We supply complete patrol machines to security integrators, who load their own software and put their name on them.
They ask for an egg-shaped indoor service robot with a turning head, friendly enough for a lobby by day and useful on rounds at night.

1. Volume: 100 a year. We are a light fabrication and assembly workshop. We have no steel moulds, and two people build each robot with hand tools.
2. It passes a doorway 800 mm clear, turns on the spot inside an 800 mm circle, stays under 1350 mm high with the head in any position, and weighs under 70 kg.
3. It patrols hard floors at 0.7 m/s or more, climbs 1:12 ramps, and crosses 10 mm sills from standstill.
4. It runs six hours between charges at an average of 90 W, on a 24 V supply.
5. It charges itself, backing onto our dock: two wide sprung plates, 60 mm between centres, 160 mm above the floor, 5 A. The dock's infrared beacon is 210 mm above the floor.
6. The head carries a pan-tilt network camera (90 mm ball, 0.4 kg). It turns 80° each way, side to side within 4 s, and nods 10° down and 15° up.
7. A mini dome camera (flat base 103 x 92 mm, screws 72 x 62 mm) watches ahead from the body. Sound goes both ways.
8. Bystanders will grab it. 80 N at the head's edge must not damage its drives, and 100 N from any side, 1.1 m up, must not tip the robot.
9. A latching stop halts it from full speed within 300 mm, also if the supply fails, and it then holds on the ramp. Staff must still be able to wheel it away.
10. It notices obstacles ahead, and stairs ahead and behind, in time to stop.
11. One person changes the battery without lifting off the body.
12. No cable runs outside.

The designer's answer:

**1. What the brief means in newtons**

I estimate 55 kg and work the loads at about 60 kg, or 585 N on the floor.
- Ramp: 585 / 12 = 49 N.
- Push on the robot: 100 N x 1.1 m = 110 N m.
- Hand on the head: 80 N about 0.21 m out = 17 N m round the neck. This sizes the neck more than moving the head does.

**2. Two driven wheels on the centre line**

A steered front wheel with a fixed axle 190 mm behind the middle would sweep 2 x (342 + 190) = 1064 mm, which is too much. Two driven wheels amidships turn the hull about its own centre. The skirt is part of a ball of radius 342, flattened at the wheels by covers. The robot is about 677 wide and sweeps about 700. The 7 kg battery lies on an 8 mm steel base plate between the wheels, with the electronics above it in a light aluminium tower.

**3. A cradle that follows the floor but cannot roll**

Four castors and two rigid wheels would leave the drive hanging over a dip, so the wheels need springs. Separate sprung arms leave side pushes to the castors, which stand only 110 mm off centre: 250 N x 0.11 = 28 N m, and then the body leans. Instead, both wheels trail on one cradle, made of two milled arms and a 50 x 20 cross beam. The tyres take the side push at half of the 500 track: 585 x 0.25 = 146 N m, or about 140 allowing for lean.

The pivot is 150 ahead of the axles and 75 above the floor, so half of the thrust is added to the tyres' load. Two springs of 97 N, 195 behind the pivot, put 2 x 97 x 195 / 150 = 252 N on the tyres; with the weight of cradle and wheels I estimate 335 N. Travel is 10 up and 16 down.

**4. Hub motors with their own brakes**

The tyre is 170 across. At 505°/s, the limit set in the wheel drive, it runs at 0.75 m/s. Rated torque gives 2 x 4 / 0.085 = 94 N against the ramp's 49. Peak gives 235 N; I estimate that a 13 mm sill takes 195.

Spring-applied brakes of 5 N m hold 2 x 5 / 0.085 = 118 N without power. That stops 60 kg at 2 m/s²: 0.75² / (2 x 2) = 0.14 m, or about 0.18 m with reaction time. Two stop buttons, front and rear, each open two self-holding relays, which cut the drive and drop the brakes. A held release button frees the brakes alone, so the robot can be wheeled away; with a flat battery a small standby battery feeds it.

**5. Six hours of energy**

24 V x 30 Ah = 720 Wh. Four fifths of that at 90 W lasts 6.4 h. At the dock's 5 A a full charge takes at least six hours, and longer while the computer runs.

**6. A head that gives way to a hand: pan**

A 0.6 N m gear motor drives a 60-tooth acetal wheel from a 20-tooth steel pinion: 0.6 x 3 x 0.9 = 1.6 N m rated, 3.2 peak, at 60°/s. If the wheel were pinned to the shaft, 17 N m would put 17 / 0.03 = 567 N on a tooth. That is about 150 MPa at the root, and acetal yields near 65.

So the wheel's web is gripped between two stainless faces by disc springs: 0.25 x 340 N x (22.3 + 20.5) mm = 3.6 N m. This is just above the drive's peak and holds the tooth to about 120 N. The absolute encoder sits on the shaft, so a slip loses no position.

The shaft runs in two 30 x 47 x 9 bearings 40 apart, and its 22 bore takes the head's cables. A 6 mm pin meets posts 5° beyond the 90° range.

**7. Tilt**

The head rides on a fixed 8 mm shaft in two 608 bearings. A self-locking worm motor gives 3.5 N m; I estimate a need of 2. Its coupling slips at 5 N m, above the motor's 4.3 N m limit. The range is 15° down and 20° up. A hood, round about the tilt axis, keeps the gap in the head's floor just under 2 mm, too small for a finger.

**8. Shells without steel moulds**

Hand-laid glass fibre would give the same shapes but takes much hand work per shell. I form 3 mm ABS sheet and trim it. The egg splits fore and aft into two identical halves, so one tool makes both. They are bonded over straps, filled and painted. Printed PA12 lugs and frames are glued inside, located by pips in drilled dimples. Skirt and cover lugs float 1.5 mm on their screws, so the joints can be set.

**9. Seeing the floor**

Two depth cameras and two drop sensors look through an infrared-clear belly panel. The front beams meet the floor 500 ahead of the castors, against a stop of about 180. Two rear drop sensors look 85 behind the castors' contact, once these have swung round; backing at 0.25 m/s, the robot stops in about 30. Two sonars watch behind.

**10. Cables**

The supply leads of computer, router and cameras rise on one side of the tower, the network leads on the other; the rear sensors' leads run up the back. The head's leads pass through pan shaft and neck post with slack for both axes, and part at one plug.

**Making, at 100 a year**
- Shells: formed ABS, routed. The belly panel is formed acrylic; faceplate and head cover are flat, laser-cut acrylic.
- Lugs, frames, ducts and neck hood: printed PA12, which needs no tool.
- Base plate and head floor: laser-cut steel. Deck and shelves: laser-cut aluminium, the shelves bent.
- Arms, pivot blocks, cheeks: milled aluminium 6061.
- Pan shaft: turned C45 steel. Neck post and housing: turned aluminium.
- Dowel holes of three pairs (housing and neck plate, bearing blocks and head floor, arms and beam) are reamed together; each pair stays a set.
- Bought: hub motors, castors, gear motors, encoders, bearings, both batteries, wheel drive, computer, router, cameras and sensors.

**Assembly and service**
1. Castors, pillars and finished cradle go on the base plate, then springs and battery.
2. The tower is built aside and screwed onto the pillars, then the pan unit with its clutch already set.
3. Skirts and wheel covers slide on and are screwed from above.
4. The body is lowered over the tower and held by four M5 screws in its crown.
5. Belly panel and rear hatch follow. The bench-built head drops onto the neck post: two screws, two clamps, one plug, then its rear cover.

For a new battery, undo four door screws, the plugs and two guard screws; it slides out backward.

**Check against the brief**
1. Volume and tooling: met; no part needs a steel mould. Building by two people with hand tools isn't shown: their hours, and the tools for pressed bearings, pins and clinch nuts, have to be worked out.
2. Doorway and turning: met, 677 wide and about 700 swept, or 735 with a key left in its switch. Height: met, 1206 level and about 1230 with the head fully up. Mass: estimated 55 to 60 kg, to be weighed.
3. Speed: met, 0.75 m/s. Ramp: met, 94 N against 49. Sill: to be tested, since it also depends on floor grip.
4. Run time: 6.4 h calculated, to be tested.
5. Dock: contacts and receiver match its sizes; docking to be tested.
6. Head: met, 90° each way, 180° in about 3 s plus starting and stopping, 15° down and 20° up.
7. Dome camera: met, its bosses stand at 72 x 62. Sound: to be tested.
8. Hand on the head: to be tested. The clutches hold both drives to little more than their own peak loads, but the pan motor's shaft then carries about 120 / cos 20° = 128 N sideways, and the tilt stops are printed. Before release I need the gearbox maker's permitted side load, and a strength sum for the stops. Push from the side: met, 140 N m against 110, or about 130 if the robot weighs only 55 kg, though one tyre lifts at about 100. Push from front or rear: missed. While they trail, the castors touch only 160 ahead, 585 x 0.16 = 94 N m at best, so the robot rocks onto the skirt's rim. Castors further out could not swivel inside the skirt. Fixed skids under the base plate, outside the castors, must keep every tipping line, slanting ones too, more than 110 / 540 = 0.204 m from the middle at 55 kg, plus an allowance for lean. Their height has to be worked out together with that lean, since they must clear 10 mm sills and the foot of a ramp, and the push is then to be tested.
9. Stop: about 180 mm on the level, to be tested. Down a 1:12 ramp the brakes leave (118 - 49) / 60 = 1.15 m/s². From 0.80 m/s that would take about 320 mm with reaction time, so I limit the wheel drive to 0.75 m/s: 0.75² / (2 x 1.15) = 0.24 m, or about 0.28 m with reaction time. That leaves little for extra weight or a slow brake, so it is to be tested on the ramp. Braking forward also takes 59 N off the tyres' 335, so it needs a floor grip of 118 / 276 = 0.43. Holding: met, 118 N against 49. Wheeling away: met while the release button is held. With a flat battery the plug-in charger's cable would tie the robot to the wall, so the standby battery feeds the button: 2 x 6 W for ten minutes is 2 Wh, and it holds 24 V x 0.5 Ah = 12 Wh.
10. Obstacles and stairs: the distances above suffice ahead, and behind at 0.25 m/s only, once the castors have swung round. Just after driving forward, the rear ones still touch 220 behind the middle and the beams look only 26 further, against a stop of 30: missed. The robot must start backing more slowly, at a speed still to be worked out. What the sensors detect through the panel is to be tested. The flanks are not watched, and the lower camera sees the floor only from 165 before the skirt. A foot there goes unseen when the robot starts: missed. A touch strip along the lower edge of skirt and covers must stop the drive, and the robot must cover its first 165 mm slowly enough to stop within the strip's give. How far the strip stands out has to be worked out together with that give and speed, since the skirt leans out 13 between its edge and a shoe's height of 60, and would meet the shoe first.
11. Battery: met, 244 wide with its guard, through a 256 opening in the skirt.
12. Cables: met, all lie inside the shells, and the head's in the 22 bore.

One more trade-off: the clutch runs dry, so its measured setting counts, not the friction figure. Whoever stands in front cannot reach the stop button at the rear, so the belly panel carries a second one, in series with it. It sits close to the panel's frame, which takes the push.

The model below has neither the skids nor the touch strip yet. I hold back its release for both, for the gearbox's side load and the tilt stops' strength sum, and for the speed at which it may start backing.

design.py (build123d, millimetres) builds the pieces and their assembly, and ends with product, the parts list, where each made piece names the folder of its shop programs. Its other words: bodies: what moves as one, the first standing still; joins: how the copies of a body hold; joints: a tree, each at 0 in the pose drawn; stops: copies that meet at the end of a range; couples: gears, screws, belts and cables; rolls: how it runs on the floor; springs: their two ends; cables: drawn only; order: each copy with the way it comes from, and how far; show: about six seconds of the product at work; along: threaded on before the wire is fixed; yearly: how many are made in a year; spec: the ratings, loads, sizes and flows of such a product; drives: what moves each axis; tools: tool points with their payload; tolerances: datums, sizes and fits that matter, by piece. Part 1 of 4:

FILE: design.py
"""Egg-shaped patrol robot: two hub motors on a sprung cradle under a skirt, and a camera head that pans and tilts. It faces -y."""

from functools import cache
from math import acos, asin, cos, degrees, pi, radians, sin, sqrt, tan

from build123d import *


def grid(pitches, at=(0, 0)):
    return [(at[0] + i * pitches[0] / 2, at[1] + j * pitches[1] / 2) for i in (-1, 1) for j in (-1, 1)]


def pair(pitch, at=(0, 0), across=False):
    return [(at[0], at[1] + s * pitch / 2) if across else (at[0] + s * pitch / 2, at[1]) for s in (-1, 1)]


def polar(r, angle):
    """A point at an angle from the front, toward +x."""
    return r * sin(radians(angle)), -r * cos(radians(angle))


def bolt_circle(d):
    return [polar(d / 2, a) for a in (45, 135, 225, 315)]


WALL = 3
BOND = 0.1  # glue line
PAD = 4  # wall of lugs, and of the printed pieces that are glued in
PIP_D, PIP_H = 4, 1.4  # what is glued in has pips, which seat in dimples drilled from a jig inside the shell
SEAM_Z, BODY_GAP = 397, 0.15  # the seam between the halves is filled, and the body painted as one
EGG_R, EGG_Z, EGG_START = 297, 585, -7  # greatest radius, its height, slope at the lower end
EGG_ARCS = [(1700, 3), (480, 32), (190, 70), (410, 84)]  # tangent arcs up to the crown: radius, slope at its end
NECK_HOLE, NECK_TOP = 124, 998
STRAP_W, STRAP_T, STRAP_Z, STRAP_PIPS = 30, 4, (412, 770), 16  # behind the whole seam
CROWN_R, CROWN_T, CROWN_LIP = 120, 4.5, 106
BODY_SCREW_R, BODY_SCREW_HOLE, BODY_SCREW_Z = 107, 11, 982  # four sunk screws round the neck; the height of their seats
BODY_SCREWS = [polar(BODY_SCREW_R, a) for a in (0, 90, 180, 270)]
CROWN_BOSS, CROWN_SEAT, CROWN_POST_D = (22, 10), 6, 14  # under each screw: a boss, its floor, and a post on the neck plate
MIC_AT, MIC_R, MIC_DIP, MIC_DEEP, MIC_PORT = (-45, 45), 57, 30, 16, 4  # the microphones listen through the neck opening
GRILLE_AT, GRILLE_Z = 70, 600  # degrees from the front, height
GRILLE_ARCS, GRILLE_ANGLES, GRILLE_HOLE = (86, 95), range(200, 265, 8), 4
GRILLE_CENTRE = (52, 68)  # of the arcs, from the speaker's axis
SKIRT_R, SKIRT_Z, SKIRT_TOP, CLEARANCE = 342, 202, 405, 35
SKIRT_GAP = 0.6
COVER_RIM, COVER_LEAN, COVER_RISE, COVER_GAP = 240, 17, 94, 1
COVER_R = (COVER_RIM**2 + COVER_RISE**2) / (2 * COVER_RISE)
COVER_SEAT = sqrt(SKIRT_R**2 - COVER_RIM**2)  # of its rim from the skirt's centre
COVER_OFFSET = COVER_SEAT + COVER_RISE - COVER_R  # of its centre
COVER_X, COVER_Z = COVER_OFFSET * cos(radians(COVER_LEAN)), SKIRT_Z - COVER_OFFSET * sin(radians(COVER_LEAN))
CAP_D, CAP_RISE, CAP_RIM, CAP_SPIGOT = 90, 12, 3, 20  # the hub cap in the middle of each cover
KEY_AT, KEY_Z, KEY_HOLE = -45, 235, 19.2

# Battery door in the rear skirt
DOOR, DOOR_Z, DOOR_SCREWS = (290, 220, 24), SKIRT_Z, (272, 150)  # width, height, corner
DOOR_FRAME, DOOR_WAY, DOOR_DEEP = (316, 244, 37), (256, 196, 7), 48  # its four corners end in one plane, and it stands on them to be trimmed
CONTACT_X, CONTACT_Z, CONTACT_HOLE = 30, 160, 22  # the dock has two wide, sprung plates
CONTACT_DEEP, CONTACT_STUD, CONTACT_THREAD = 17, 34, 20
CHARGER_Z, CHARGER_D = 265, 16  # a socket for a charger on a cable, for a robot that has run flat away from its dock
EYE_X, EYE_Z, EYE_D = 95, 210, 18  # a sonar on each side, and the receiver of the dock's beacon between them

# Belly panel and rear hatch
PANEL_W, PANEL_H, PANEL_Z, PANEL_GAP = 210, 354, 590, 0.8
PANEL_DEEP = 22.8  # behind, its four shoulders end in one plane, and it stands on them to be trimmed
PANEL_SCREW_X, PANEL_PITCH = 94, 82
PANEL_SCREWS = [(x * PANEL_SCREW_X, PANEL_Z + k * PANEL_PITCH) for x in (-1, 1) for k in (-1, 0, 1)] + [(0, PANEL_Z + k * PANEL_PITCH) for k in (-2, 2)]
FRAME_OUTER, FRAME_INNER = (240, 376), (171, 311)
DOME_Z, DOME_W, DOME_H, DOME_SCREWS = 701, 103, 92, (72, 62)
DOME_PLINTH, DOME_FACET, DOME_FACET_AT, DOME_FACET_DIP = 7, (62, 66), (-7, 28), 16  # the seam between base and cover; the sloping flat round the bubble
BUBBLE_D, BUBBLE_H, BUBBLE_DOWN = 47, 20, 7
DOME_BOSS_HOLE, DOME_CABLE_HOLE, BACKPLATE = 10, 20, (88, 80)
STOP_Z, STOP_HOLE = 708, 22.3  # IEC 60947-5-1 panel hole
FRONT_STOP_X, FRONT_STOP_Z = -70, 648  # in the belly panel, close to its frame, which takes the push
BUTTON_Z, BUTTON_PITCH, BUTTON_HOLE = 655, 60, 19.2  # brake release and reset
FAN_Z, FAN, FAN_T, FAN_PITCH, FAN_BORE, FAN_SEAT = 580, 80, 25, 71.5, 76, 18  # 80 mm fan
VENT_W, VENTS = 6, [(-24, 44), (-12, 64), (0, 70), (12, 64), (24, 44)]  # height, length
SPEAKER, SPEAKER_PITCH, SPEAKER_CUT, POD_BORE, POD_WALL, POD_DEEP = 66, 53, 61, 112, 5, 24

# Behind the belly panel
SENSOR, SENSOR_PITCH, SENSOR_DEEP, SENSOR_VIEW = (90, 25, 25), 45, 15, 58  # depth camera; degrees that it sees in height
# Height and dip. The lower camera sees the floor from 165 before the skirt; the upper a desk top from 110 before it, and the head's height from 610
SENSOR_AIMS = (505, 37), (560, -15)
SENSOR_WALLS, SENSOR_WALL_T, SENSOR_WINDOW, SENSOR_PLATE, SENSOR_PLATE_Z = 25, 2, 16, (124, 90), 555
SENSOR_LIP, SENSOR_LIP_Z = (104, 18), 465  # the lower tunnel's floor meets the panel at a flat angle, and ends in this lip
DROP, DROP_EARS, DROP_PITCH, DROP_EYES, DROP_EYE = (30, 13, 14), (44, 8, 2), 37, 16, 10  # drop sensor
DROP_X, DROP_Z, DROP_BACK = 40, 600, 38  # where a front beam leaves the panel, and how far behind this its sensor stands
DROP_LEAN, DROP_ROLL = 58, 18  # the beams meet the floor 500 before the castors and outside the tyres; a stop from 0.75 m/s takes 180

# Head, about its tilt axis
TILT_Z = 1076
HEAD_W, HEAD_BOTTOM, HEAD_CORNER, HEAD_EDGE = 294, -27, 30, 11
FACE_Y, FACE_Z, FACE_LEAN = -102, 76, 53  # middle of the bezel; degrees back from upright
BEZEL_DOWN, BEZEL_UP = 99, 93
CHIN_Y, HEEL_Y, NAPE = -134, 129, (134, 32)
HEAD_SEAM, HEAD_DRAFT = 15.5, 3  # two formed halves, bonded along the widest line, filled and painted as one
HEAD_FLANGE, HEAD_STRAP, FLOOR_LUG_W, FLOOR_LUG_LAP = 9, (160, 24), 32, 8  # what is glued in behind the openings and the seam
FACE_W, FACE_H, FACE_CORNER, FACE_SINK, FACE_SCREWS = 244, 132, 15, 2, (216, 106)
PLATE_T, PLATE_GAP = 3, 0.5
BALL_D, BALL_UP, BALL_BAND, BALL_SEAT = 90, 6, 50, 64
BALL_PAN, BALL_TILT = 30, 52
BALL_SCREWS = (76, 76)
REAR_W, REAR_H, REAR_CORNER, REAR_SCREWS = 210, 132, 12, (190, 112)
FLOOR_W, FLOOR_FRONT, FLOOR_BACK, FLOOR_CORNER, FLOOR_T = 220, -114, 92, 20, 4
FLOOR_TOP = HEAD_BOTTOM + WALL
FLOOR_Z = FLOOR_TOP - FLOOR_T
FLOOR_SCREWS = [(-72, -100), (72, -100), (-58, 74), (58, 74)]
HOOD_FOOT, HOOD_TOP, HOOD_WALL = (78, 60, -58), (100, -27), 2.5  # width, depth, height
HOOD_R, HOOD_GAP = 56, 2  # its drum, and the gap round it in the head's floor
TILT_RANGE, TILT_BEYOND, EAR_Y, EAR_W = (-20, 15), 3, 39, 14  # positive looks down; the stops lie beyond the range
NECK_SOCKET, NECK_SOCKET_AT, NECK_SOCKET_PITCH, NECK_PLUG = (52, 18, 16), (0, 76), 44, (32, 12, 20)

# Chassis
WHEEL_D, WHEEL_W, TRACK, AXLE_D = 170, 50, 500, 16
AXLE_Z = WHEEL_D / 2
CASTOR_D, CASTOR_H, CASTOR_TRAIL, CASTOR_PLATE, CASTOR_HOLES = 75, 100, 30, (77, 67, 2.5), (61.5, 51.5)
CASTORS = grid((220, 380))  # as far fore and aft as they can swivel inside the skirt
BASE_R, BASE_W, BASE_T = 298, 536, 8
BASE_TOP = CASTOR_H + BASE_T
DECK_Z, DECK_T, DECK = 256, 4, (450, 400)
DECK_TOP = DECK_Z + DECK_T
PILLAR_D, PILLAR_L = 20, DECK_Z - BASE_TOP
PILLARS = grid((390, 300)) + grid((332, 90))
# Both wheels trail on one cradle, two carriers and a cross beam. It follows the floor but cannot roll, so the tyres bear a push from the side:
# 100 N m before one lifts, 140 to tip the robot. Its pivot lies half as high as it is long, so half of the thrust comes off the castors and onto the tyres.
PIVOT_Y, PIVOT_Z, DROOP, BUMP = -150, 75, 6, 4  # degrees: 16 down and 10 up at the axles; a 20 mm step takes 12 and 9
CARRIER_X, CARRIER_T, CARRIER_H, CARRIER_BOSS, CARRIER_TAIL = 206, 30, 30, 40, 62
CARRIER_TOP, CARRIER_BOTTOM = PIVOT_Z + CARRIER_H / 2, PIVOT_Z - CARRIER_H / 2
CARRIER_NOTCH = (178, -35, 68)  # in the base plate: its inner, front and rear edge
LEAD_BAY_DEEP, LEAD_BAY_W = 28, 30  # in that inner edge, where the motor's lead rises with the axle
BEAM, BEAM_Y, BEAM_SCREW_PITCH = (2 * CARRIER_X + CARRIER_T, 50, 20), -85, 28
BEAM_PIN, BEAM_PIN_PITCH, BEAM_PIN_SUNK = (5, 16), 18, 10
PIVOT_D, PIVOT_L, PIVOT_SUNK = 12, 40, 8  # ISO 7379 shoulder screw, M10; the block's counterbore bears its shoulder
BUSH_D, BUSH_L, THRUST, THRUST_PLAY = 14, 12, (12.25, 24, 1.5), 0.1
PIVOT_W, PIVOT_T, PIVOT_BELOW, PIVOT_PITCH = 44, 25, 18, 28  # the blocks
PIVOT_CORNER, PIVOT_BEVEL = 18, 6  # the front castors swing past their inboard edge
PIVOT_FACE = CARRIER_X - CARRIER_T / 2 - THRUST_PLAY - THRUST[2]
BUFFER_T, BUFFER_D, STOP_WASHER = 3, 22, (6.6, 22, 2)  # ISO 7094 M6
BUMP_Y = PIVOT_Y + (CASTOR_H - BUFFER_T - PIVOT_Z - CARRIER_H / 2 / cos(radians(BUMP))) / tan(radians(BUMP)) - BUFFER_D / 2
ROD_Y, ROD_D, ROD_HEAD, ROD_HOLE, ROD_STEP = 45, 12, 18, 18, 64
ROD_END = PIVOT_Z - (ROD_Y + BUFFER_D / 2 - PIVOT_Y) * tan(radians(DROOP)) - BUFFER_T
ROD_L = DECK_Z - ROD_END
RODS = [(side * CARRIER_X, ROD_Y) for side in (1, -1)]
# 3.6 N/mm, 97 N as fitted: 335 N on the tyres and 250 N on the castors. Of the motors' 235 N a 13 mm sill takes 195, a 20 mm step 220
SPRING_WIRE, SPRING_D, SPRING_COILS, SPRING_FREE = 3.2, 26, 25, 193
SPRING_L = DECK_Z - CARRIER_TOP
AXLE_SCREWS = (-7, 7)
BATTERY, BATTERY_Y = (240, 170, 130), -15
GUARD_T, GUARD_W, GUARD_FOOT, GUARD_TAB, GUARD_PLAY = 1.5, 150, 26, (100, 25), 0.5
GUARD_PAD, GUARD_SQUEEZE = (200, 60, 4), 1
GUARD_WEDGE, GUARD_MOUTH = 10, (16, 5)  # the front foot slopes down to its toe, which passes 2.5 under the studs' heads; its slots open in a V
GUARD_TOP = BATTERY[2] + GUARD_PAD[2] - GUARD_SQUEEZE
GUARD_STUDS, GUARD_SCREWS = [pair(110, (0, y)) for _, y in pair(BATTERY[1] + 36, (0, BATTERY_Y), True)]
STUD_SHOULDER, STUD_HEAD, STUD_THREAD = (7, 4), (11, 2.7), 7  # DIN 923 M5
REAR_DROP_AT, REAR_DROP_R = (150, -150), 284  # 85 behind where the castors touch; it backs at 0.25 m/s, and stops in 30
BRACKET_AT, BRACKET_T, BRACKET_W = (30, -30, 150, -150), 2.5, 40
BRACKET_R, BRACKET_TOP, BRACKET_FOOT_R, BRACKET_PITCH, FIXING_R = 212, 360, 192, 22, 246
LUG_W, LUG_T, LUG_PIPS, LUG_HOLE = 40, 10, 28, 8  # skirts and covers float 1.5 on their M5 screws, to set the joints
FIN_T, FIN_H, FIN_R, FIN_PLAY, FIN_LEAD = 6, 20, (256, 269), 0.75, 2  # on the upper skirt lugs; the body's feet straddle them
FOOT_W, FOOT_R, FOOT_FLOAT = 22, (257, 268), 3
LOW_LUG_AT, LOW_LUG_R = (15, -15, 142, -142), 260
COVER_LUG_AT, COVER_LUG_R = 24, (272, 264)  # degrees from the axle; the lower and upper screws from the cover's centre

# Tower
POST, POST_X, POST_Y = 20, 120, 100  # 20 x 20 profile, slot 6
POSTS = [(x, y) for x in (-POST_X, POST_X) for y in (-POST_Y, POST_Y)]
SHELF_Z, SHELF_T, SHELF_DROP, SHELF_SCREW = (450, 650), 2, 32, 21  # bolts through the posts set their heights
COMPUTER, COMPUTER_AT, COMPUTER_HOLES = (160, 125, 52), (0, 35), (100, 100)  # VESA 100
ROUTER, ROUTER_AT, ROUTER_HOLES = (110, 80, 26), (0, -60), (90, 60)
STANDBY, STANDBY_AT, STANDBY_PITCH = (34, 72, 56), (0, -68), 62  # in front of the computer; it feeds the release button when the battery is flat
DRIVE, DRIVE_AT, DRIVE_HOLES = (150, 97, 32), (0, -70), (138, 76)
CONTACTOR_AT, CONTACTOR_PITCH = (-192, 0), 56
FUSE_AT, FUSE_PITCH, FUSE_H = (0, 170), 56, 30  # under the rear hatch
BOARD, BOARD_T, BOARD_HOLES, STANDOFF = (130, 110), 1.6, (120, 100), 12
CLINCH_HOLE, STANDOFF_HOLE = 6.4, 4.2  # for M5 clinch nuts and M3 clinch standoffs
POWER_AT, CONTROL_AT = (0, 65), (0, 50)
HUB_LEAD_HOLE, HUB_LEADS, HUB_LEAD_Z = 16, pair(276, (0, 72)), 62
CABLE_HOLE, DECK_CABLES = 25, pair(130, (0, 146)) + HUB_LEADS
PLUG_ROW, INNER_ROW = 47, 32  # the keyed plugs stand along the rear and the front edge of each board
POWER_PLUGS = {name: (x, y) for y, row in (
    (PLUG_ROW, {"coil": -51, "brakes": -39, "reset": -27, "stop": -15, "key": -2, "charge": 12, "battery": 26, "watchdog": 38.5, "fan": 50}),
    (29, {"release": -15}), (16, {"charger": 43}), (-INNER_ROW, {"standby": 0, "front stop": 20}),
    (-PLUG_ROW, {"computer": -44, "control": -22, "router": 2, "dome camera": 22, "head camera": 42})) for name, x in row.items()}
CONTROL_PLUGS = {name: (x, y) for y, row in (
    (PLUG_ROW, {"stop": -47, "right sonar": -34, "dock receiver": -20, "left sonar": -6, "right rear drop": 8, "left rear drop": 22, "battery": 36}),
    (INNER_ROW, {"watchdog": -30, "right drop": -14, "left drop": 2, "wheel drive": 52}),
    (-PLUG_ROW, {"supply": -43, "pan motor": -20, "tilt motor": -4, "pan encoder": 16, "tilt encoder": 40})) for name, x in row.items()}

# Pan
PAN_BEARING, PAN_SPREAD = (30, 47, 9), 40  # 6906
PAN_TOP = 950
PLATE_TOP = PAN_TOP - PAN_SPREAD - PAN_BEARING[2]
NECK_PLATE, NECK_PLATE_T = (270, 230), 6
PLATE_Z = PLATE_TOP - NECK_PLATE_T
POST_L, CROWN_POST_L = PLATE_Z - DECK_TOP, BODY_SCREW_Z - CROWN_SEAT - PLATE_TOP
MIC_LEADS = pair(170, (0, -50))
HOUSING_D, HOUSING_FLANGE, HOUSING_FLANGE_T, HOUSING_PCD, HOUSING_SPIGOT, HOUSING_LIP, HOUSING_H = 60, 88, 8, 74, 56, (42.5, 4), 55
BORE_CLIP, SHAFT_CLIP = (49.5, 1.85, 1.75), (28.6, 1.6, 1.5)  # DIN 472 and DIN 471: groove, its width, the ring's thickness
CABLE_BORE, FLANGE_D, FLANGE_PCD, FLANGE_Z, FLANGE_T, SHOULDER_D, PILOT = 22, 80, 65, 978, 10, 34, (28, 3)
SHAFT_END = 848
MODULE, WHEEL_TEETH, PINION_TEETH, BACKLASH = 1, 60, 20, 0.2  # pins and spigots hold the centres within 0.1, which takes 0.07 of the backlash
CENTRES = MODULE * (WHEEL_TEETH + PINION_TEETH) / 2
GEAR_Z, GEAR_W, GEAR_HUB = 853, 9, (56, 2)
GEAR_BORE, GEAR_WEB, GEAR_RECESS = PAN_BEARING[0] + 0.1, 4, 51  # it can turn on the shaft, and the slip clutch grips its web
GEAR_H = GEAR_W + GEAR_HUB[1]
PINION_Z, PINION_W, PINION_HUB = 846, 9, (14, 7)
DRIVE_PIN, DRIVE_PIN_Z = (4, 12), 870
# The slip clutch is set to 3.6 N m, a little over the drive's peak: a hand on the head turns the shaft in the wheel, and spares teeth and gearbox
SLIP_HUB, SLIP_FLANGE_T, SLIP_LEAD = (46, 11.5), 3, 0.5
PRESSURE_D, PRESSURE_T, PRESSURE_PLAY = 50, 2, 0.25
DISC, DISC_CONE, DISC_SQUEEZE, DISCS = (30.5, 46.5, 0.6), 0.9, 0.3, 3  # nested disc springs: 2.7 high when free, 2.4 and 340 N as fitted
SLIP_THREAD, SLIP_NUT, SLIP_NUT_SLOT = (30, 1.5), (45, 38, 7), (5, 2)  # DIN 981 KM6: outside, face and height; a slot's width and depth
SLIP_THREAD_L, SHAFT_FLATS, SHAFT_FLATS_L = 9.5, 27, 12.5  # on the shaft's lower end
SLIP_HUB_Z = GEAR_Z + GEAR_H
PRESSURE_Z = SLIP_HUB_Z - GEAR_WEB - PRESSURE_T
DISC_Z = PRESSURE_Z - DISCS * DISC[2] - (DISC_CONE - DISC_SQUEEZE)
PAN_RANGE, STOP_PIN, STOP_PIN_SUNK, STOP_POST_D, STOP_R = 90, (6, 32), 16, 16, 53  # a hand's 17 N m puts 320 N and 200 MPa on the pin
STOP_POST_L = FLANGE_Z - 1 - PLATE_TOP
STOP_AT = PAN_RANGE + 5 + degrees(asin((STOP_POST_D + STOP_PIN[0]) / 2 / STOP_R))  # the pin meets a post 5 degrees beyond the range
STOP_POSTS = [polar(STOP_R, side * STOP_AT) for side in (-1, 1)]
HOUSING_PIN, HOUSING_PINS = (4, 12), pair(HOUSING_PCD)
MOTOR_PLATE_T, HANGER_L, HANGER_R, HANGER_AT = 3, 50, 54, 80
HANGER_D, HANGER_SPIGOT, HANGER_TAP, HANGER_DRILL = 12, (8, 2.5), 14, 17
MOTOR_PLATE_Z = PLATE_Z - HANGER_L - MOTOR_PLATE_T
HANGERS = [polar(HANGER_R, -HANGER_AT), polar(HANGER_R, HANGER_AT), (0, 68)]
PAN_MOTOR_PCD, PAN_MOTOR_HOLE, PAN_MOTOR_BOSS, PAN_MOTOR_SHAFT = 22, 3.2, 16, 6
PAN_RING, TILT_RING, READER_GAP, READER_SCREW, READER_PITCH = 64, 20, 0.4, 17, 28

# Neck and tilt
NECK_D, NECK_FLATS, NECK_FLANGE_T, NECK_H = 52, 46, 8, 62
COLLAR_D, COLLAR_T, COLLAR_GAP = 120, 2, 3.5  # the gap takes the body's scatter and its growth with heat
COLLAR_Z = FLANGE_Z + NECK_FLANGE_T
CHEEK_T, CHEEK_W, CHEEK_Z, CHEEK_SCREW_Z = 8, 30, 994, 1008
CHEEK_PIN, CHEEK_PIN_Z, NECK_SLOT, NECK_LEAD = (5, 16), 1033, (5.04, 10), 1  # both pins drop into one slot across the post
CHEEK_TOP, SLIT_W, SLIT_BEYOND, CLAMP_AT = 11, 2, 8, 9.5  # from the tilt axis
TILT_D, TILT_ENDS, TILT_PIN, TILT_PIN_X = 8, (-84, 75), (3, 18), 68
TILT_BEARING = (8, 22, 7)  # 608
BLOCK_X, BLOCK_T, BLOCK_W, BLOCK_TOP, BLOCK_PITCH, BLOCK_LIP = 54, 10, 44, 36, 30, 18
BLOCK_SEAT = TILT_BEARING[1] - 0.01  # M7
BLOCK_PIN, BLOCK_PIN_PITCH = (3, 10), 14
SHIM_T, COUPLING_D, COUPLING_L, COUPLING_HUB, COUPLING_SCREW = 0.5, 30, 24, (18, 7), 18
MOUNT_X, MOUNT_T, MOUNT_FOOT, MOUNT_Y, MOUNT_SCREWS = 91, 2, 15.5, (-38, 56), [(82, -29), (82, 47)]
WORM_HOLES = [(y, z) for y in (-13, 35) for z in (-15, 15)]

SIDES = [Pos(), Rot(0, 0, 180)]  # left and right, or front and rear
FLIP = Rot(180, 0, 0)
UP = (Align.CENTER, Align.CENTER, Align.MIN)
DOWN = (Align.CENTER, Align.CENTER, Align.MAX)
CLEAR = {3: 3.4, 4: 4.5, 5: 5.5, 6: 6.6, 8: 9}  # ISO 273
PITCH = {3: 0.5, 4: 0.7, 5: 0.8, 6: 1, 8: 1.25, 10: 1.5}


def holes(places, d, depth=None):
    """In a part: holes down each place's -z, to the depth given. In a sketch, without a depth: round cut-outs."""
    with Locations(*places):
        if depth:
            Cylinder(d / 2, depth, rotation=(0, 0, 37), align=DOWN, mode=Mode.SUBTRACT)
        else:
            Circle(d / 2, mode=Mode.SUBTRACT)


def turned(outline):
    """A solid of revolution about z from (diameter, z) corners."""
    with BuildPart() as piece:
        with BuildSketch(Plane.XZ):
            Polygon(*[(d / 2, z) for d, z in outline], align=None)
        revolve(axis=Axis.Z)
    return piece.part


def ring(bore, d, length):
    with BuildPart() as piece:
        Cylinder(d / 2, length, align=UP)
        Cylinder(bore / 2, length, align=UP, mode=Mode.SUBTRACT)
    return piece.part


# ---------------------------------------------------------------- the egg


def egg_row(slope, depth=0):
    """Radius and height of the egg at a depth under the skin, where its normal rises by that angle."""
    r, z, start = EGG_R, EGG_Z, 0
    for radius, end in EGG_ARCS:
        stop = min(slope, end)
        r += radius * (cos(radians(stop)) - cos(radians(start)))
        z += radius * (sin(radians(stop)) - sin(radians(start)))
        start = stop
    return r - depth * cos(radians(slope)), z - depth * sin(radians(slope))


CROWN_Z = egg_row(EGG_ARCS[-1][1])[1]


@cache
def egg(depth=0):
    slopes = [EGG_START] + [end for _, end in EGG_ARCS]
    with BuildPart() as solid:
        with BuildSketch(Plane.YZ):
            with BuildLine():
                for a, b in zip(slopes, slopes[1:]):
                    ThreePointArc(egg_row(a, depth), egg_row((a + b) / 2, depth), egg_row(b, depth))
                foot, crown = egg_row(slopes[0], depth), egg_row(slopes[-1], depth)
                Polyline(foot, (0, foot[1]), (0, crown[1]), crown)
            make_face()
        revolve(axis=Axis.Z)
    return solid.part


def on_egg(angle=None, z=None, x=None, r=None):
    """The place on the skin at an angle from the front (or at x) and a height (or a radius near the crown), its z outward."""
    low, high = EGG_START, EGG_ARCS[-1][1]
    for _ in range(40):
        slope = (low + high) / 2
        radius, height = egg_row(slope)
        low, high = (slope, high) if (height < z if r is None else radius > r) else (low, slope)
    angle = degrees(asin(x / radius)) if angle is None else angle
    return Rot(0, 0, angle) * Pos(0, -radius, height) * Rot(90 - slope, 0, 0)


def under(place, depth):
    return place * Pos(0, 0, -depth)


def pips(places, play=BOND, mode=Mode.ADD):
    """Shaped like a drill's point, under places on a shell's skin."""
    d, tip = PIP_D - play, PIP_H - play
    with Locations(*[under(p, WALL) * Rot(0, 0, 37) for p in places]):
        add(turned([(0, -1), (d, -1), (d, tip - 0.3 * d), (0, tip)]), mode=mode)


def dimples(places):
    pips(places, 0, Mode.SUBTRACT)


def turned_to(angles, places):
    return [Rot(0, 0, a) * p for a in angles for p in places]


def egg_pair(pitch, **height):
    return [on_egg(x=x, **height) for x, _ in pair(pitch)]


FOOT_PIPS, POD_PIPS = egg_pair(LUG_PIPS, z=SKIRT_TOP + 35), egg_pair(POD_BORE + POD_WALL + 1, z=GRILLE_Z)
FRAME_PIPS, CROWN_PIPS = egg_pair((FRAME_OUTER[0] + PANEL_W) / 2 + 2, z=PANEL_Z), egg_pair(BODY_SCREW_R, r=BODY_SCREW_R - 10)
LOWER_STRAP_PIPS = egg_pair(STRAP_PIPS, z=STRAP_Z[0] + 20) + egg_pair(STRAP_PIPS, z=STRAP_Z[1] - 20)
UPPER_STRAP_PIPS = egg_pair(STRAP_PIPS, z=STRAP_Z[1] + 20) + egg_pair(STRAP_PIPS, r=CROWN_R + 20)
DUCT_PIPS, SENSOR_PIPS = egg_pair(FAN_PITCH, z=FAN_Z + FAN_PITCH / 2), egg_pair(SENSOR_PLATE[0] - 12, z=SENSOR_PLATE_Z)
BUTTONS = egg_pair(BUTTON_PITCH, z=BUTTON_Z)
FRONT_STOP = on_egg(x=FRONT_STOP_X, z=FRONT_STOP_Z)
CROWN_HOLES = [Pos(x, y, NECK_TOP) for x, y in BODY_SCREWS if y < 1]
BODY_DIMPLES = [
    *FRAME_PIPS, *CROWN_PIPS, *turned_to(BRACKET_AT[:2], FOOT_PIPS), *turned_to((-GRILLE_AT, GRILLE_AT), POD_PIPS),
    *[p for p in turned_to((-90, 90), LOWER_STRAP_PIPS + UPPER_STRAP_PIPS) if p.position.Y < 0],
]


def panel_prism(width, height):
    with BuildPart() as prism:
        with BuildSketch(Plane.XZ.offset(200)):
            with Locations((0, PANEL_Z)):
                SlotOverall(height, width, rotation=90)
        extrude(amount=120)
    return prism.part


def panel_screws():
    return [on_egg(x=x, z=z) for x, z in PANEL_SCREWS]


def grille_holes():
    spots = [(GRILLE_CENTRE[0] + r * cos(radians(a)), GRILLE_CENTRE[1] + r * sin(radians(a))) for r in GRILLE_ARCS for a in GRILLE_ANGLES]
    return [on_egg(side * (GRILLE_AT + degrees(u / EGG_R)), GRILLE_Z + v) for side in (-1, 1) for u, v in spots]


def make_body_half():
    """Front and rear are the same piece; at the rear the speaker holes let the cooling air in."""
    with BuildPart() as half:
        add(egg())
        add(egg(WALL), mode=Mode.SUBTRACT)
        with Locations((0, -BODY_GAP / 2, SEAM_Z)):
            Box(700, 350, NECK_TOP - SEAM_Z, align=(Align.CENTER, Align.MAX, Align.MIN), mode=Mode.INTERSECT)
        holes([(0, 0, CROWN_Z + 1)], NECK_HOLE, 20)
        add(panel_prism(PANEL_W + 2 * PANEL_GAP, PANEL_H + 2 * PANEL_GAP), mode=Mode.SUBTRACT)
        holes(CROWN_HOLES, BODY_SCREW_HOLE, 20)
        holes([under(p, -2) for p in grille_holes()], GRILLE_HOLE, 8)
        dimples(BODY_DIMPLES)
    return half.part


@cache
def panel_blank():
    with BuildPart() as panel:
        add(panel_prism(PANEL_W, PANEL_H))
        add(egg(), mode=Mode.INTERSECT)
        add(egg(WALL), mode=Mode.SUBTRACT)
        split(bisect_by=Plane.XZ.offset(EGG_R - PANEL_DEEP))
        holes([under(p, -2) for p in panel_screws()], CLEAR[4], 8)
    return panel.part


def dome_place():
    return on_egg(0, DOME_Z)


def dome_screws():
    return [dome_place() * Pos(x, y) for x, y in grid(DOME_SCREWS)]


def make_belly_panel():
    """Black acrylic that passes infrared to the depth cameras and the front drop sensors."""
    with BuildPart() as panel:
        add(panel_blank())
        holes([under(p, -1) for p in dome_screws()], DOME_BOSS_HOLE, 12)
        holes([under(dome_place(), -1)], DOME_CABLE_HOLE, 8)
        holes([under(FRONT_STOP, -1)], STOP_HOLE, 8)
        dimples(SENSOR_PIPS)
    return panel.part


def make_rear_hatch():
    with BuildPart() as hatch:
        add(panel_blank())
        holes([under(on_egg(0, STOP_Z), -1)], STOP_HOLE, 8)
        holes([under(p, -1) for p in BUTTONS], BUTTON_HOLE, 8)
        dimples(DUCT_PIPS)
        with BuildSketch(Plane.XZ.offset(270)):
            for z, length in VENTS:
                with Locations((0, FAN_Z + z)):
                    SlotOverall(length, VENT_W)
        extrude(amount=40, mode=Mode.SUBTRACT)
    return hatch.part


def insert_bosses(places):
    """Behind a frame, under screws in the skin."""
    with Locations(*[under(p, WALL + BOND + 6) for p in places]):
        Cone(4.8, 6.8, 4.4, align=UP)
    holes(places, 5, 14)  # M4 inserts


def make_panel_frame():
    """Glued behind the opening; the panel lies flush on it."""
    with BuildPart() as frame:
        add(panel_prism(*FRAME_OUTER))
        add(panel_prism(*FRAME_INNER), mode=Mode.SUBTRACT)
        extrude(Plane.XZ.offset(200) * (Pos(0, DOME_Z - 1) * rounded(BACKPLATE[0] + 8, BACKPLATE[1] + 8, 12)), 120, mode=Mode.SUBTRACT)
        add(egg(WALL + BOND), mode=Mode.INTERSECT)
        add(egg(2 * WALL + BOND), mode=Mode.SUBTRACT)
        insert_bosses(panel_screws())
        pips(FRAME_PIPS)
    return frame.part


# The middle of each depth camera's base; the upper one hangs upside down, so that its screws lie open from above
SENSOR_SEATS = [Pos(under(on_egg(0, z), SENSOR_DEEP).position) * Rot(dip, 180 * (dip < 0), 0) * Pos(0, SENSOR[1] / 2, -SENSOR[2] / 2) for z, dip in SENSOR_AIMS]
FRONT_DROPS = [under(on_egg(x=side * DROP_X, z=DROP_Z) * Rot(0, 0, side * DROP_ROLL) * Rot(DROP_LEAN, 0, 0), DROP_BACK) for side in (-1, 1)]
DROP_INSERTS = [p * Pos(x, y, DROP_EARS[2]) * FLIP for p in FRONT_DROPS for x, y in pair(DROP_PITCH)]


def sensor_tunnel(width, height):
    """It widens with the view, from a depth camera's face."""
    face, middle, reach = -SENSOR[1] / 2, SENSOR[2] / 2, 2 * SENSOR[1]
    flare = height / 2 + reach * tan(radians(SENSOR_VIEW / 2))
    with BuildPart() as tunnel:
        with BuildSketch(Plane.YZ):
            Polygon((face, middle - height / 2), (face, middle + height / 2), (face - reach, middle + flare), (face - reach, middle - flare), align=None)
        extrude(amount=width / 2, both=True)
    return tunnel.part


def make_sensor_hood():
    """Gives each emitter and each lens a black tunnel of its own up to the panel, so that no light comes back from it."""
    width, depth, height = SENSOR
    with BuildPart() as hood:
        for z, size in ((SENSOR_PLATE_Z, SENSOR_PLATE), (SENSOR_LIP_Z, SENSOR_LIP)):
            extrude(on_egg(0, z) * rounded(*size, 6), -20)
        add(egg(2 * WALL + BOND), mode=Mode.SUBTRACT)
        with Locations(*[p * Pos(0, depth / 2, -PAD) for p in SENSOR_SEATS]):
            Box(width + 2 * PAD, depth + 10, 2 * PAD + 1, align=(Align.CENTER, Align.MAX, Align.MIN))
        with Locations(*SENSOR_SEATS):
            add(sensor_tunnel(width + 2 * PAD, SENSOR_WINDOW + 2 * PAD))
        with Locations(*[p * Pos(0, 0, DROP_EARS[2]) for p in FRONT_DROPS]):
            Box(DROP_EARS[0] + 2, DROP[1] + 5, 2 * DROP_BACK, align=UP)
        add(egg(WALL + BOND), mode=Mode.INTERSECT)
        with Locations(*SENSOR_SEATS):
            Box(width + 1, depth, height + 0.5, align=UP, mode=Mode.SUBTRACT)
        side = (width - SENSOR_WALLS - SENSOR_WALL_T) / 2
        for x, wide in ((0, SENSOR_WALLS - SENSOR_WALL_T), ((side - width) / 2, side), ((width - side) / 2, side)):
            with Locations(*[p * Pos(x, 0) for p in SENSOR_SEATS]):
                add(sensor_tunnel(wide, SENSOR_WINDOW), mode=Mode.SUBTRACT)
        holes([p * Pos(x, y) for p in SENSOR_SEATS for x, y in pair(SENSOR_PITCH)], CLEAR[3], PAD)
        with Locations(*FRONT_DROPS):
            Box(DROP[0] + 0.6, DROP[1] + 0.6, DROP[2] + 0.1, align=UP, mode=Mode.SUBTRACT)
        holes([p * Pos(x, y) * FLIP for p in FRONT_DROPS for x, y in pair(DROP_EYES)], DROP_EYE + 2, 2 * DROP_BACK)
        holes(DROP_INSERTS, 4, 7)  # M3 inserts
        pips(SENSOR_PIPS)
    return hood.part


def make_dome_backplate():
    """Its bosses reach through the panel to the camera's flat base."""
    with BuildPart() as plate:
        extrude(dome_place() * rounded(*BACKPLATE, 8), -20)
        add(egg(WALL + BOND), mode=Mode.INTERSECT)
        add(egg(WALL + BOND + PAD), mode=Mode.SUBTRACT)
        with Locations(*dome_screws()):
            Cylinder(DOME_BOSS_HOLE / 2 - 0.5, 12, align=DOWN)
        holes(dome_screws(), 4, 14)  # M3 inserts
        holes([dome_place()], DOME_CABLE_HOLE + 4, 14)
    return plate.part


def make_fan_duct():
    seat = on_egg(0, FAN_Z)
    with BuildPart() as duct:
        with BuildSketch(Plane(under(seat, FAN_SEAT))):
            RectangleRounded(FAN + 4, FAN + 4, 6)
            Circle(FAN_BORE / 2, mode=Mode.SUBTRACT)
        extrude(amount=FAN_SEAT)
        add(egg(WALL + BOND), mode=Mode.INTERSECT)
        holes([under(seat, FAN_SEAT - 8) * Pos(x, y) for x, y in grid((FAN_PITCH, FAN_PITCH))], 5, 8)  # M4 inserts
        pips(DUCT_PIPS)
    return duct.part


def make_speaker_pod():
    seat = on_egg(0, GRILLE_Z)
    with BuildPart() as pod:
        with Locations(seat):
            Cylinder(POD_BORE / 2 + POD_WALL, POD_DEEP, align=DOWN)
        add(egg(WALL + BOND), mode=Mode.INTERSECT)
        holes([seat], POD_BORE, POD_DEEP - 6)
        holes([seat], SPEAKER_CUT, POD_DEEP)
        holes([seat * Pos(x, y) for x, y in grid((SPEAKER_PITCH, SPEAKER_PITCH))], 4, POD_DEEP)  # M3 inserts
        pips(POD_PIPS)
    return pod.part


def mic_places():
    """Their faces, at the foot of ports that slant up to the crown ring's lip."""
    return [Pos(under(on_egg(a, r=MIC_R), WALL + BOND).position) * Rot(0, 0, a) * Rot(MIC_DIP - 90, 0, 0) * Pos(0, 0, -MIC_DEEP) for a in MIC_AT]


def make_crown_ring():
    """Ties the halves at the neck, and carries the microphones and, on four posts, the body. Its lip overhangs the turning collar without touching it."""
    lip, (boss, deep), socket = COLLAR_Z + COLLAR_T + COLLAR_GAP, CROWN_BOSS, CROWN_POST_D + 0.5
    with BuildPart() as crown:
        with Locations((0, 0, lip - 22)):
            Cylinder(CROWN_R, 30, align=UP)
        with BuildPart(mode=Mode.SUBTRACT):
            add(egg(WALL + BOND + CROWN_T))
            split(bisect_by=Plane.XY.offset(lip), keep=Keep.BOTTOM)
        with Locations(*from_above(BODY_SCREWS, BODY_SCREW_Z - deep)):
            Cylinder(boss / 2, 2 * deep, align=UP)
        with Locations(*[under(p, 5) for p in mic_places()]):
            Cylinder(7, 12, align=UP)
        add(egg(WALL + BOND), mode=Mode.INTERSECT)
        holes([(0, 0, lip)], COLLAR_D + 2 * COLLAR_GAP + 3, 20)
        holes([(0, 0, lip + 12)], CROWN_LIP, 20)
        with Locations(*from_above(BODY_SCREWS, BODY_SCREW_Z)):  # the screw's seat, and the post's socket with its lead-in
            outline = [(BODY_SCREW_HOLE, deep), (BODY_SCREW_HOLE, 0), (CLEAR[5], 0), (CLEAR[5], -CROWN_SEAT), (socket, -CROWN_SEAT), (socket, 2 - deep), (socket + 4, -deep)]
            add(turned([(0, deep), *outline, (0, -deep)]), mode=Mode.SUBTRACT)
        holes(mic_places(), 9.8, 2 * MIC_DEEP)
        holes([p * FLIP for p in mic_places()], MIC_PORT, 2 * MIC_DEEP)
        pips(turned_to((0, 180), CROWN_PIPS))
    return crown.part


def strap(low, high, places):
    """Lies across the seam, with a pip in each half at each end."""
    with BuildPart() as piece:
        with Locations((0, -CROWN_R - 2, low)):
            Box(STRAP_W, EGG_R, high - low, align=(Align.CENTER, Align.MAX, Align.MIN))
        add(egg(WALL + BOND), mode=Mode.INTERSECT)
        add(egg(WALL + BOND + STRAP_T), mode=Mode.SUBTRACT)
        pips(places)
    return piece.part


def make_seam_strap():
    return strap(*STRAP_Z, LOWER_STRAP_PIPS)


def make_upper_strap():
    return strap(STRAP_Z[1] + 1, CROWN_Z, UPPER_STRAP_PIPS)


def make_body_foot():
    """Reaches down inside the skirt's rim. Its fork drops over a lug's fin, which centres the body and leaves it free to grow."""
    toe, knee, slot = BRACKET_TOP + LUG_T + FOOT_FLOAT, SKIRT_TOP + 5, FIN_T / 2 + FIN_PLAY
    shin, heel = FOOT_R
    prong = [(slot, toe + FIN_H), (slot, toe + 3 * FIN_LEAD), (slot + FIN_LEAD, toe), (FOOT_W / 2, toe), (FOOT_W / 2, knee)]
    with BuildPart() as foot:
        with Locations((0, -280, knee)):
            Box(LUG_W, 40, 55, align=UP)
        add(egg(WALL + BOND + PAD), mode=Mode.SUBTRACT)
        with BuildSketch(Plane.YZ):
            Polygon((-shin, knee), (-shin, knee + 10), (-295, knee + 55), (-295, knee), align=None)
        extrude(amount=FOOT_W / 2, both=True)
        add(egg(WALL + BOND), mode=Mode.INTERSECT)
        with BuildSketch(Plane.XZ.offset(shin)):
            Polygon(*prong, *[(-x, z) for x, z in reversed(prong)], align=None)
        extrude(amount=heel - shin, dir=(0, -1, 0))
        pips(FOOT_PIPS)
    return foot.part


# ---------------------------------------------------------------- the skirt


COVER = Pos(0, 0, SKIRT_Z) * Rot(0, 90 + COVER_LEAN, 0) * Pos(0, 0, COVER_SEAT)  # the middle of the left cover's rim; its x points down


def skirt_ball(depth=0):
    return Pos(0, 0, SKIRT_Z) * Rot(0, 0, 90) * Solid.make_sphere(SKIRT_R - depth)


def cover_ball(depth=0):
    return Pos(0, 0, COVER_RISE - COVER_R) * Rot(90, 0, 0) * Rot(0, 0, -90) * Solid.make_sphere(COVER_R - depth)


def cover_outline():
    """Round, but for the edge that runs level with the floor."""
    lowest = Plane(COVER).to_local_coords(Vector(COVER_X + sqrt(COVER_R**2 - (COVER_Z - CLEARANCE) ** 2), 0, CLEARANCE))
    x = (COVER.position.Z - CLEARANCE) / cos(radians(COVER_LEAN))
    y = sqrt((COVER_RIM + 1) ** 2 - x**2)
    return Face(Wire([Edge.make_three_point_arc((x, y), (middle, 0), (x, -y)) for middle in (lowest.X, -COVER_RIM - 1)]))


def on_skirt(angle=None, z=None, x=None, ball=SKIRT_R, centre=SKIRT_Z):
    """The place on a ball-shaped skin at an angle from the front (or at x) and a height, its z outward."""
    rise = asin((z - centre) / ball)
    angle = degrees(asin(x / ball / cos(rise))) if angle is None else angle
    return Pos(0, 0, centre) * Rot(0, 0, angle) * Rot(90 - degrees(rise), 0, 0) * Pos(0, 0, ball)


# Lugs: the shell's radius and centre, the screw's radius, the seat, and the lowest and highest z of the glue pad
UPPER_SKIRT_LUG = (SKIRT_R, SKIRT_Z, FIXING_R, BRACKET_TOP, (BRACKET_TOP - 40, BRACKET_TOP + LUG_T + 4))
LOWER_SKIRT_LUG = (SKIRT_R, SKIRT_Z, LOW_LUG_R, BASE_TOP, (BASE_TOP - 6, BASE_TOP + 48))
LOWER_COVER_LUG = (COVER_R, COVER_Z, COVER_LUG_R[0], BASE_TOP, (BASE_TOP - 6, BASE_TOP + 48))
UPPER_COVER_LUG = (COVER_R, COVER_Z, COVER_LUG_R[1], DECK_TOP, (DECK_TOP - 6, DECK_TOP + 48))
LOWER_COVER_LUGS = [side * Pos(COVER_X, 0) * Rot(0, 0, 90 + a) for side in SIDES for a in (-COVER_LUG_AT, COVER_LUG_AT)]
UPPER_COVER_LUGS = [side * Pos(COVER_X, 0) * Rot(0, 0, 90) for side in SIDES]


def lug_pips(ball, centre, screw_r, seat, pad):
    return [on_skirt(x=x, z=sum(pad) / 2, ball=ball, centre=centre) for x, _ in pair(LUG_PIPS)]


def skirt_dimples(lower_lugs):
    return turned_to(BRACKET_AT[:2], lug_pips(*UPPER_SKIRT_LUG)) + turned_to(lower_lugs, lug_pips(*LOWER_SKIRT_LUG))


DOOR_PIPS = [on_skirt(x=x, z=DOOR_Z) for x, _ in pair((DOOR[0] + DOOR_FRAME[0]) / 2 + 3)]
DOOR_FIXINGS = [on_skirt(x=x, z=z) for x, z in grid(DOOR_SCREWS, (0, DOOR_Z))]
DOOR_EYES = [on_skirt(x=x, z=EYE_Z) for x in (-EYE_X, EYE_X, 0)]
DOOR_CHARGER = on_skirt(0, CHARGER_Z)
FRONT_DIMPLES, REAR_DIMPLES = skirt_dimples(LOW_LUG_AT[:2]), skirt_dimples([a - 180 for a in LOW_LUG_AT[2:]]) + DOOR_PIPS
COVER_DIMPLES = [COVER.inverse() * place * p for places, sizes in ((LOWER_COVER_LUGS[:2], LOWER_COVER_LUG), (UPPER_COVER_LUGS[:1], UPPER_COVER_LUG)) for place in places for p in lug_pips(*sizes)]


def contact_places():
    return [Plane((x, -SKIRT_R, CONTACT_Z), (1, 0, 0), (0, -1, 0)).location for x in (-CONTACT_X, CONTACT_X)]

@cache
def skirt_half():
    with BuildPart() as half:
        add(skirt_ball())
        add(skirt_ball(WALL), mode=Mode.SUBTRACT)
        with Locations((0, -SKIRT_GAP / 2, CLEARANCE)):
            Box(800, 400, SKIRT_TOP - CLEARANCE, align=(Align.CENTER, Align.MAX, Align.MIN), mode=Mode.INTERSECT)
        for side in SIDES:
            split(bisect_by=Plane(side * under(COVER, COVER_GAP)), keep=Keep.BOTTOM)
    return half.part


def make_front_skirt():
    with BuildPart() as skirt:
        add(skirt_half())
        holes([under(on_skirt(KEY_AT, KEY_Z), -1)], KEY_HOLE, 8)
        dimples(FRONT_DIMPLES)
    return skirt.part


def door_prism(width, height, corner, gap=0):
    with BuildPart() as prism:
        with BuildSketch(Plane.XZ.offset(200)):
            with Locations((0, DOOR_Z)):
                RectangleRounded(width + 2 * gap, height + 2 * gap, corner + gap)
        extrude(amount=SKIRT_R)
    return prism.part


def make_rear_skirt():
    with BuildPart() as skirt:
        add(skirt_half())
        add(door_prism(*DOOR, PANEL_GAP), mode=Mode.SUBTRACT)
        dimples(REAR_DIMPLES)
    return skirt.part


def make_door_frame():
    with BuildPart() as frame:
        add(door_prism(*DOOR_FRAME))
        add(door_prism(*DOOR_WAY), mode=Mode.SUBTRACT)
        add(skirt_ball(WALL + BOND), mode=Mode.INTERSECT)
        add(skirt_ball(2 * WALL + BOND), mode=Mode.SUBTRACT)
        insert_bosses(DOOR_FIXINGS)
        pips(DOOR_PIPS)
    return frame.part


def make_battery_door():
    with BuildPart() as door:
        add(door_prism(*DOOR))
        add(skirt_ball(), mode=Mode.INTERSECT)
        add(skirt_ball(WALL), mode=Mode.SUBTRACT)
        split(bisect_by=Plane.XZ.offset(SKIRT_R - DOOR_DEEP))
        holes(contact_places(), CONTACT_HOLE, 15)
        holes([under(DOOR_CHARGER, -1)], CHARGER_D + 0.2, 8)
        holes([under(p, -1) for p in DOOR_EYES], EYE_D + 0.2, 8)
        holes([under(p, -1) for p in DOOR_FIXINGS], CLEAR[4], 8)
    return door.part


def make_wheel_cover():
    with BuildPart() as cover:
        add(cover_ball())
        add(cover_ball(WALL), mode=Mode.SUBTRACT)
        extrude(cover_outline(), COVER_RISE + 1, dir=(0, 0, 1), mode=Mode.INTERSECT)
        holes([(0, 0, COVER_RISE + 1)], CAP_SPIGOT, 8)
        dimples(COVER_DIMPLES)
    return cover.part


def make_hub_cap():
    """A low dome with a rim, hollow behind. It lies on the cover's skin, whose middle is z = 0."""
    rim, spigot = CAP_D / 2, CAP_SPIGOT / 2 - 0.25
    edge, glued = sqrt(COVER_R**2 - rim**2) - COVER_R + CAP_RIM, COVER_R + BOND
    dome = ((rim - 1) ** 2 + (CAP_RISE - edge) ** 2) / (2 * (CAP_RISE - edge))
    with BuildPart() as cap:
        with BuildSketch(Plane.XZ):
            with BuildLine():
                RadiusArc((0, CAP_RISE), (rim - 1, edge), dome)
                Polyline((rim - 1, edge), (rim, edge - 1), (rim, -CAP_RISE), (0, -CAP_RISE), (0, CAP_RISE))
            make_face()
            with Locations((0, -COVER_R)):
                Circle(glued, mode=Mode.SUBTRACT)
            Polygon((spigot + PAD, -PAD), (rim - 2 * PAD, -PAD), (rim - 2 * PAD, edge), (spigot + PAD, CAP_RISE - PAD - 1), align=None, mode=Mode.SUBTRACT)
            Polygon((0, -WALL), (spigot - 0.5, -WALL), (spigot, 0.5 - WALL), (spigot, 1), (0, 1), align=None)
        revolve(axis=Axis.Z)
        holes([(0, 0, CAP_RISE - PAD)], CAP_SPIGOT - 2 * PAD, CAP_RISE)
    return cap.part


def lug(ball, centre, screw_r, seat, pad):
    """A shelf with a rib and a glue pad, inside a ball-shaped shell at its front."""
    with BuildPart() as piece:
        with Locations((0, -300, pad[0])):
            Box(LUG_W, 160, pad[1] - pad[0], align=UP)
        with Locations((0, 0, centre)):
            Sphere(ball - WALL - BOND - PAD, rotation=(0, 0, 90), mode=Mode.SUBTRACT)
        with BuildSketch(Plane.XY.offset(seat)):
            Polygon((-10, 10 - screw_r), (-LUG_W / 2 + 2, -ball), (LUG_W / 2 - 2, -ball), (10, 10 - screw_r), align=None)
        extrude(amount=LUG_T, dir=(0, 0, 1))
        tip = max(pad, key=lambda z: abs(z - seat))
        reach = sqrt((ball - WALL - 2) ** 2 - (tip - centre) ** 2)
        with BuildSketch(Plane.YZ):
            Polygon((-screw_r - 18, seat + LUG_T / 2), (-ball, seat + LUG_T / 2), (-ball, tip), (-reach, tip), align=None)
        extrude(amount=2, both=True)
        with Locations((0, 0, centre)):
            Sphere(ball - WALL - BOND, rotation=(0, 0, 90), mode=Mode.INTERSECT)
        holes([(0, -screw_r, seat + LUG_T)], LUG_HOLE, LUG_T)
        pips(lug_pips(ball, centre, screw_r, seat, pad))
    return piece.part


def make_upper_skirt_lug():
    seat, half = BRACKET_TOP + LUG_T, FIN_T / 2
    side = [(half, seat), (half, seat + FIN_H - 3 * FIN_LEAD), (half - FIN_LEAD, seat + FIN_H)]
    with BuildPart() as piece:
        add(lug(*UPPER_SKIRT_LUG))
        with BuildSketch(Plane.XZ.offset(FIN_R[0])):
            Polygon(*side, *[(-x, z) for x, z in reversed(side)], align=None)
        extrude(amount=FIN_R[1] - FIN_R[0], dir=(0, -1, 0))
    return piece.part


def make_lower_skirt_lug():
    return lug(*LOWER_SKIRT_LUG)


def make_lower_cover_lug():
    return lug(*LOWER_COVER_LUG)


def make_upper_cover_lug():
    return lug(*UPPER_COVER_LUG)


def make_contact_block():
    with BuildPart() as block:
        with Locations((0, CONTACT_DEEP / 2 - SKIRT_R, CONTACT_Z)):
            Box(2 * CONTACT_X + 36, CONTACT_DEEP, 36)
        add(skirt_ball(WALL + BOND), mode=Mode.INTERSECT)
        with Locations(*contact_places()):
            Cylinder(CONTACT_HOLE / 2 - 0.5, 12, align=DOWN)
        holes(contact_places(), CLEAR[6], CONTACT_DEEP)
    return block.part


# M6 stud. The first nut only holds it in the block; the lead's lug is clamped between that nut and a second, metal on metal
CHARGING_CONTACT = [(0, -CONTACT_STUD), (5, -CONTACT_STUD), (6, 0.5 - CONTACT_STUD), (6, 0), (20, 0), (20, 3), (18, 4), (0, 4)]


def make_charging_contact():
    return turned(CHARGING_CONTACT)


# ---------------------------------------------------------------- the head

FACE = Plane((0, FACE_Y, FACE_Z), (1, 0, 0), (0, -cos(radians(FACE_LEAN)), sin(radians(FACE_LEAN))))
NOSE, BROW = FACE.from_local_coords((0, -BEZEL_DOWN)), FACE.from_local_coords((0, BEZEL_UP))
REAR = Plane((BROW + Vector(0, *NAPE)) / 2, (-1, 0, 0), (0, BROW.Z - NAPE[1], NAPE[0] - BROW.Y))
BALL = FACE.location * Pos(0, BALL_UP, -BALL_SEAT)
WINDOWS = [(FACE, FACE_W, FACE_H, FACE_CORNER, FACE_SINK, FACE_SCREWS), (REAR, REAR_W, REAR_H, REAR_CORNER, BOND, REAR_SCREWS)]


def head_profile(inset):
    with BuildSketch() as profile:
        Polygon((NOSE.Y, NOSE.Z), (CHIN_Y, HEAD_BOTTOM), (HEEL_Y, HEAD_BOTTOM), NAPE, (BROW.Y, BROW.Z), align=None)
        if inset:
            offset(amount=-inset, kind=Kind.INTERSECTION)
        fillet([*profile.vertices().group_by(Axis.Y)[0], profile.vertices().sort_by(Axis.X)[-1]], HEAD_CORNER + 3 - inset)
    return profile.sketch


def on_flank(side, y=0, rise=0, inset=0):
    """A place on the left flank, above the seam (side 1) or below it (-1), its z outward."""
    return Pos(HEAD_W / 2 - inset, y, HEAD_SEAM) * Rot(0, 90 - side * HEAD_DRAFT, 0) * Pos(-side * rise, 0)


@cache
def head_form(inset, side):
    """The solid head above its seam (side 1) or below it (-1)."""
    with BuildPart() as form:
        extrude(Plane.YZ * head_profile(inset), HEAD_W, both=True)
        for flank in SIDES:
            split(bisect_by=Plane(flank * on_flank(side, inset=inset)), keep=Keep.BOTTOM)
        rims = [e for f in form.faces() if abs(f.normal_at().X) > 0.9 for e in f.edges()]
        fillet([e for e in rims if FACE.to_local_coords(e.center()).Z < -inset - 1], HEAD_CORNER - inset)
        fillet(form.faces().filter_by(GeomType.PLANE).sort_by(Axis(FACE.origin, FACE.z_dir))[-1].edges(), HEAD_EDGE - inset)
        split(bisect_by=Plane.XY.offset(HEAD_SEAM), keep=Keep.TOP if side > 0 else Keep.BOTTOM)
    return form.part


def rounded(width, height, corner):
    face = Face.make_rect(width, height)
    return face.fillet_2d(corner, face.vertices())


def window_screws():
    return [plane.location * Pos(x, y, -sink - PLATE_T) for plane, _, _, _, sink, screws in WINDOWS for x, y in grid(screws)]


def floor_outline(gap=0):
    return Pos(0, (FLOOR_FRONT + FLOOR_BACK) / 2) * rounded(FLOOR_W + 2 * gap, FLOOR_BACK - FLOOR_FRONT + 2 * gap, FLOOR_CORNER + gap)


def frame_pips(plane, width, height, *_):
    return [plane.location * Pos(x, (height + HEAD_FLANGE + 1) / 2) for x, _ in pair(width / 2)]


def floor_pips(x, y):
    """On the tray's round beside a floor screw."""
    end = 1 if y > 0 else -1
    arc = min(head_profile(0).edges().filter_by(GeomType.CIRCLE), key=lambda e: (e @ 0.5 - Vector(y, HEAD_BOTTOM)).length)
    return [Pos(across, arc.arc_center.X, arc.arc_center.Y) * Rot(180 + 20 * end, 0, 0) * Pos(0, 0, arc.radius) for across, _ in pair(FLOOR_LUG_W - 12, (x, 0))]


def flank_pips(side):
    return [on_flank(side, y, HEAD_STRAP[1] / 4) for y, _ in pair(HEAD_STRAP[0] - 20)]


def head_dimples(side):
    fittings = [frame_pips(*window) for window in WINDOWS] if side > 0 else [floor_pips(*screw) for screw in FLOOR_SCREWS]
    return sum(fittings, turned_to((0, 180), flank_pips(side)))


def head_half(side):
    with BuildPart() as half:
        add(head_form(0, side))
        add(head_form(WALL, side), mode=Mode.SUBTRACT)
        with Locations((0, 0, HEAD_SEAM)):
            Box(2 * HEAD_W, 2 * HEAD_W, BODY_GAP, mode=Mode.SUBTRACT)
        dimples(head_dimples(side))
    return half.part


def make_head_shell():
    with BuildPart() as shell:
        add(head_half(1))
        for plane, width, height, corner, *_ in WINDOWS:
            extrude(plane * rounded(width + 2 * PLATE_GAP, height + 2 * PLATE_GAP, corner + PLATE_GAP), 2 * WALL, both=True, mode=Mode.SUBTRACT)
    return shell.part


def make_chin_tray():
    with BuildPart() as tray:
        add(head_half(-1))
        extrude(Pos(0, 0, FLOOR_TOP) * floor_outline(PLATE_GAP), 2 * WALL, both=True, mode=Mode.SUBTRACT)
    return tray.part


def window_frame(plane, width, height, corner, sink, screws):
    """Glued behind an opening of the head, whose skin is z = 0; a flat plate lies in it."""
    seat = -sink - PLATE_T
    with BuildPart() as frame:
        extrude(Pos(0, 0, seat - WALL) * rounded(width + 2 * HEAD_FLANGE, height + 2 * HEAD_FLANGE, corner + HEAD_FLANGE), sink + PLATE_T - BOND)
        add(plane.to_local_coords(head_form(WALL + BOND, 1)), mode=Mode.INTERSECT)
        extrude(Pos(0, 0, seat) * rounded(width + 2 * PLATE_GAP, height + 2 * PLATE_GAP, corner + PLATE_GAP), PLATE_T, mode=Mode.SUBTRACT)
        extrude(Pos(0, 0, seat) * rounded(width - 16, height - 16, 42), -WALL, mode=Mode.SUBTRACT)
        with BuildSketch(Plane.XY.offset(seat - WALL)):  # a rib, which keeps it flat
            RectangleRounded(width + 6, height + 6, corner + 3)
            RectangleRounded(width + 1, height + 1, corner + 0.5, mode=Mode.SUBTRACT)
        extrude(amount=-PAD - 2)
        with Locations(*from_above(grid(screws), seat - 1)):
            Cylinder(5, 5, align=DOWN)
        holes(from_above(grid(screws), seat), 5, 8)  # M4 inserts
        pips(frame_pips(Plane.XY, width, height))
    return frame.part
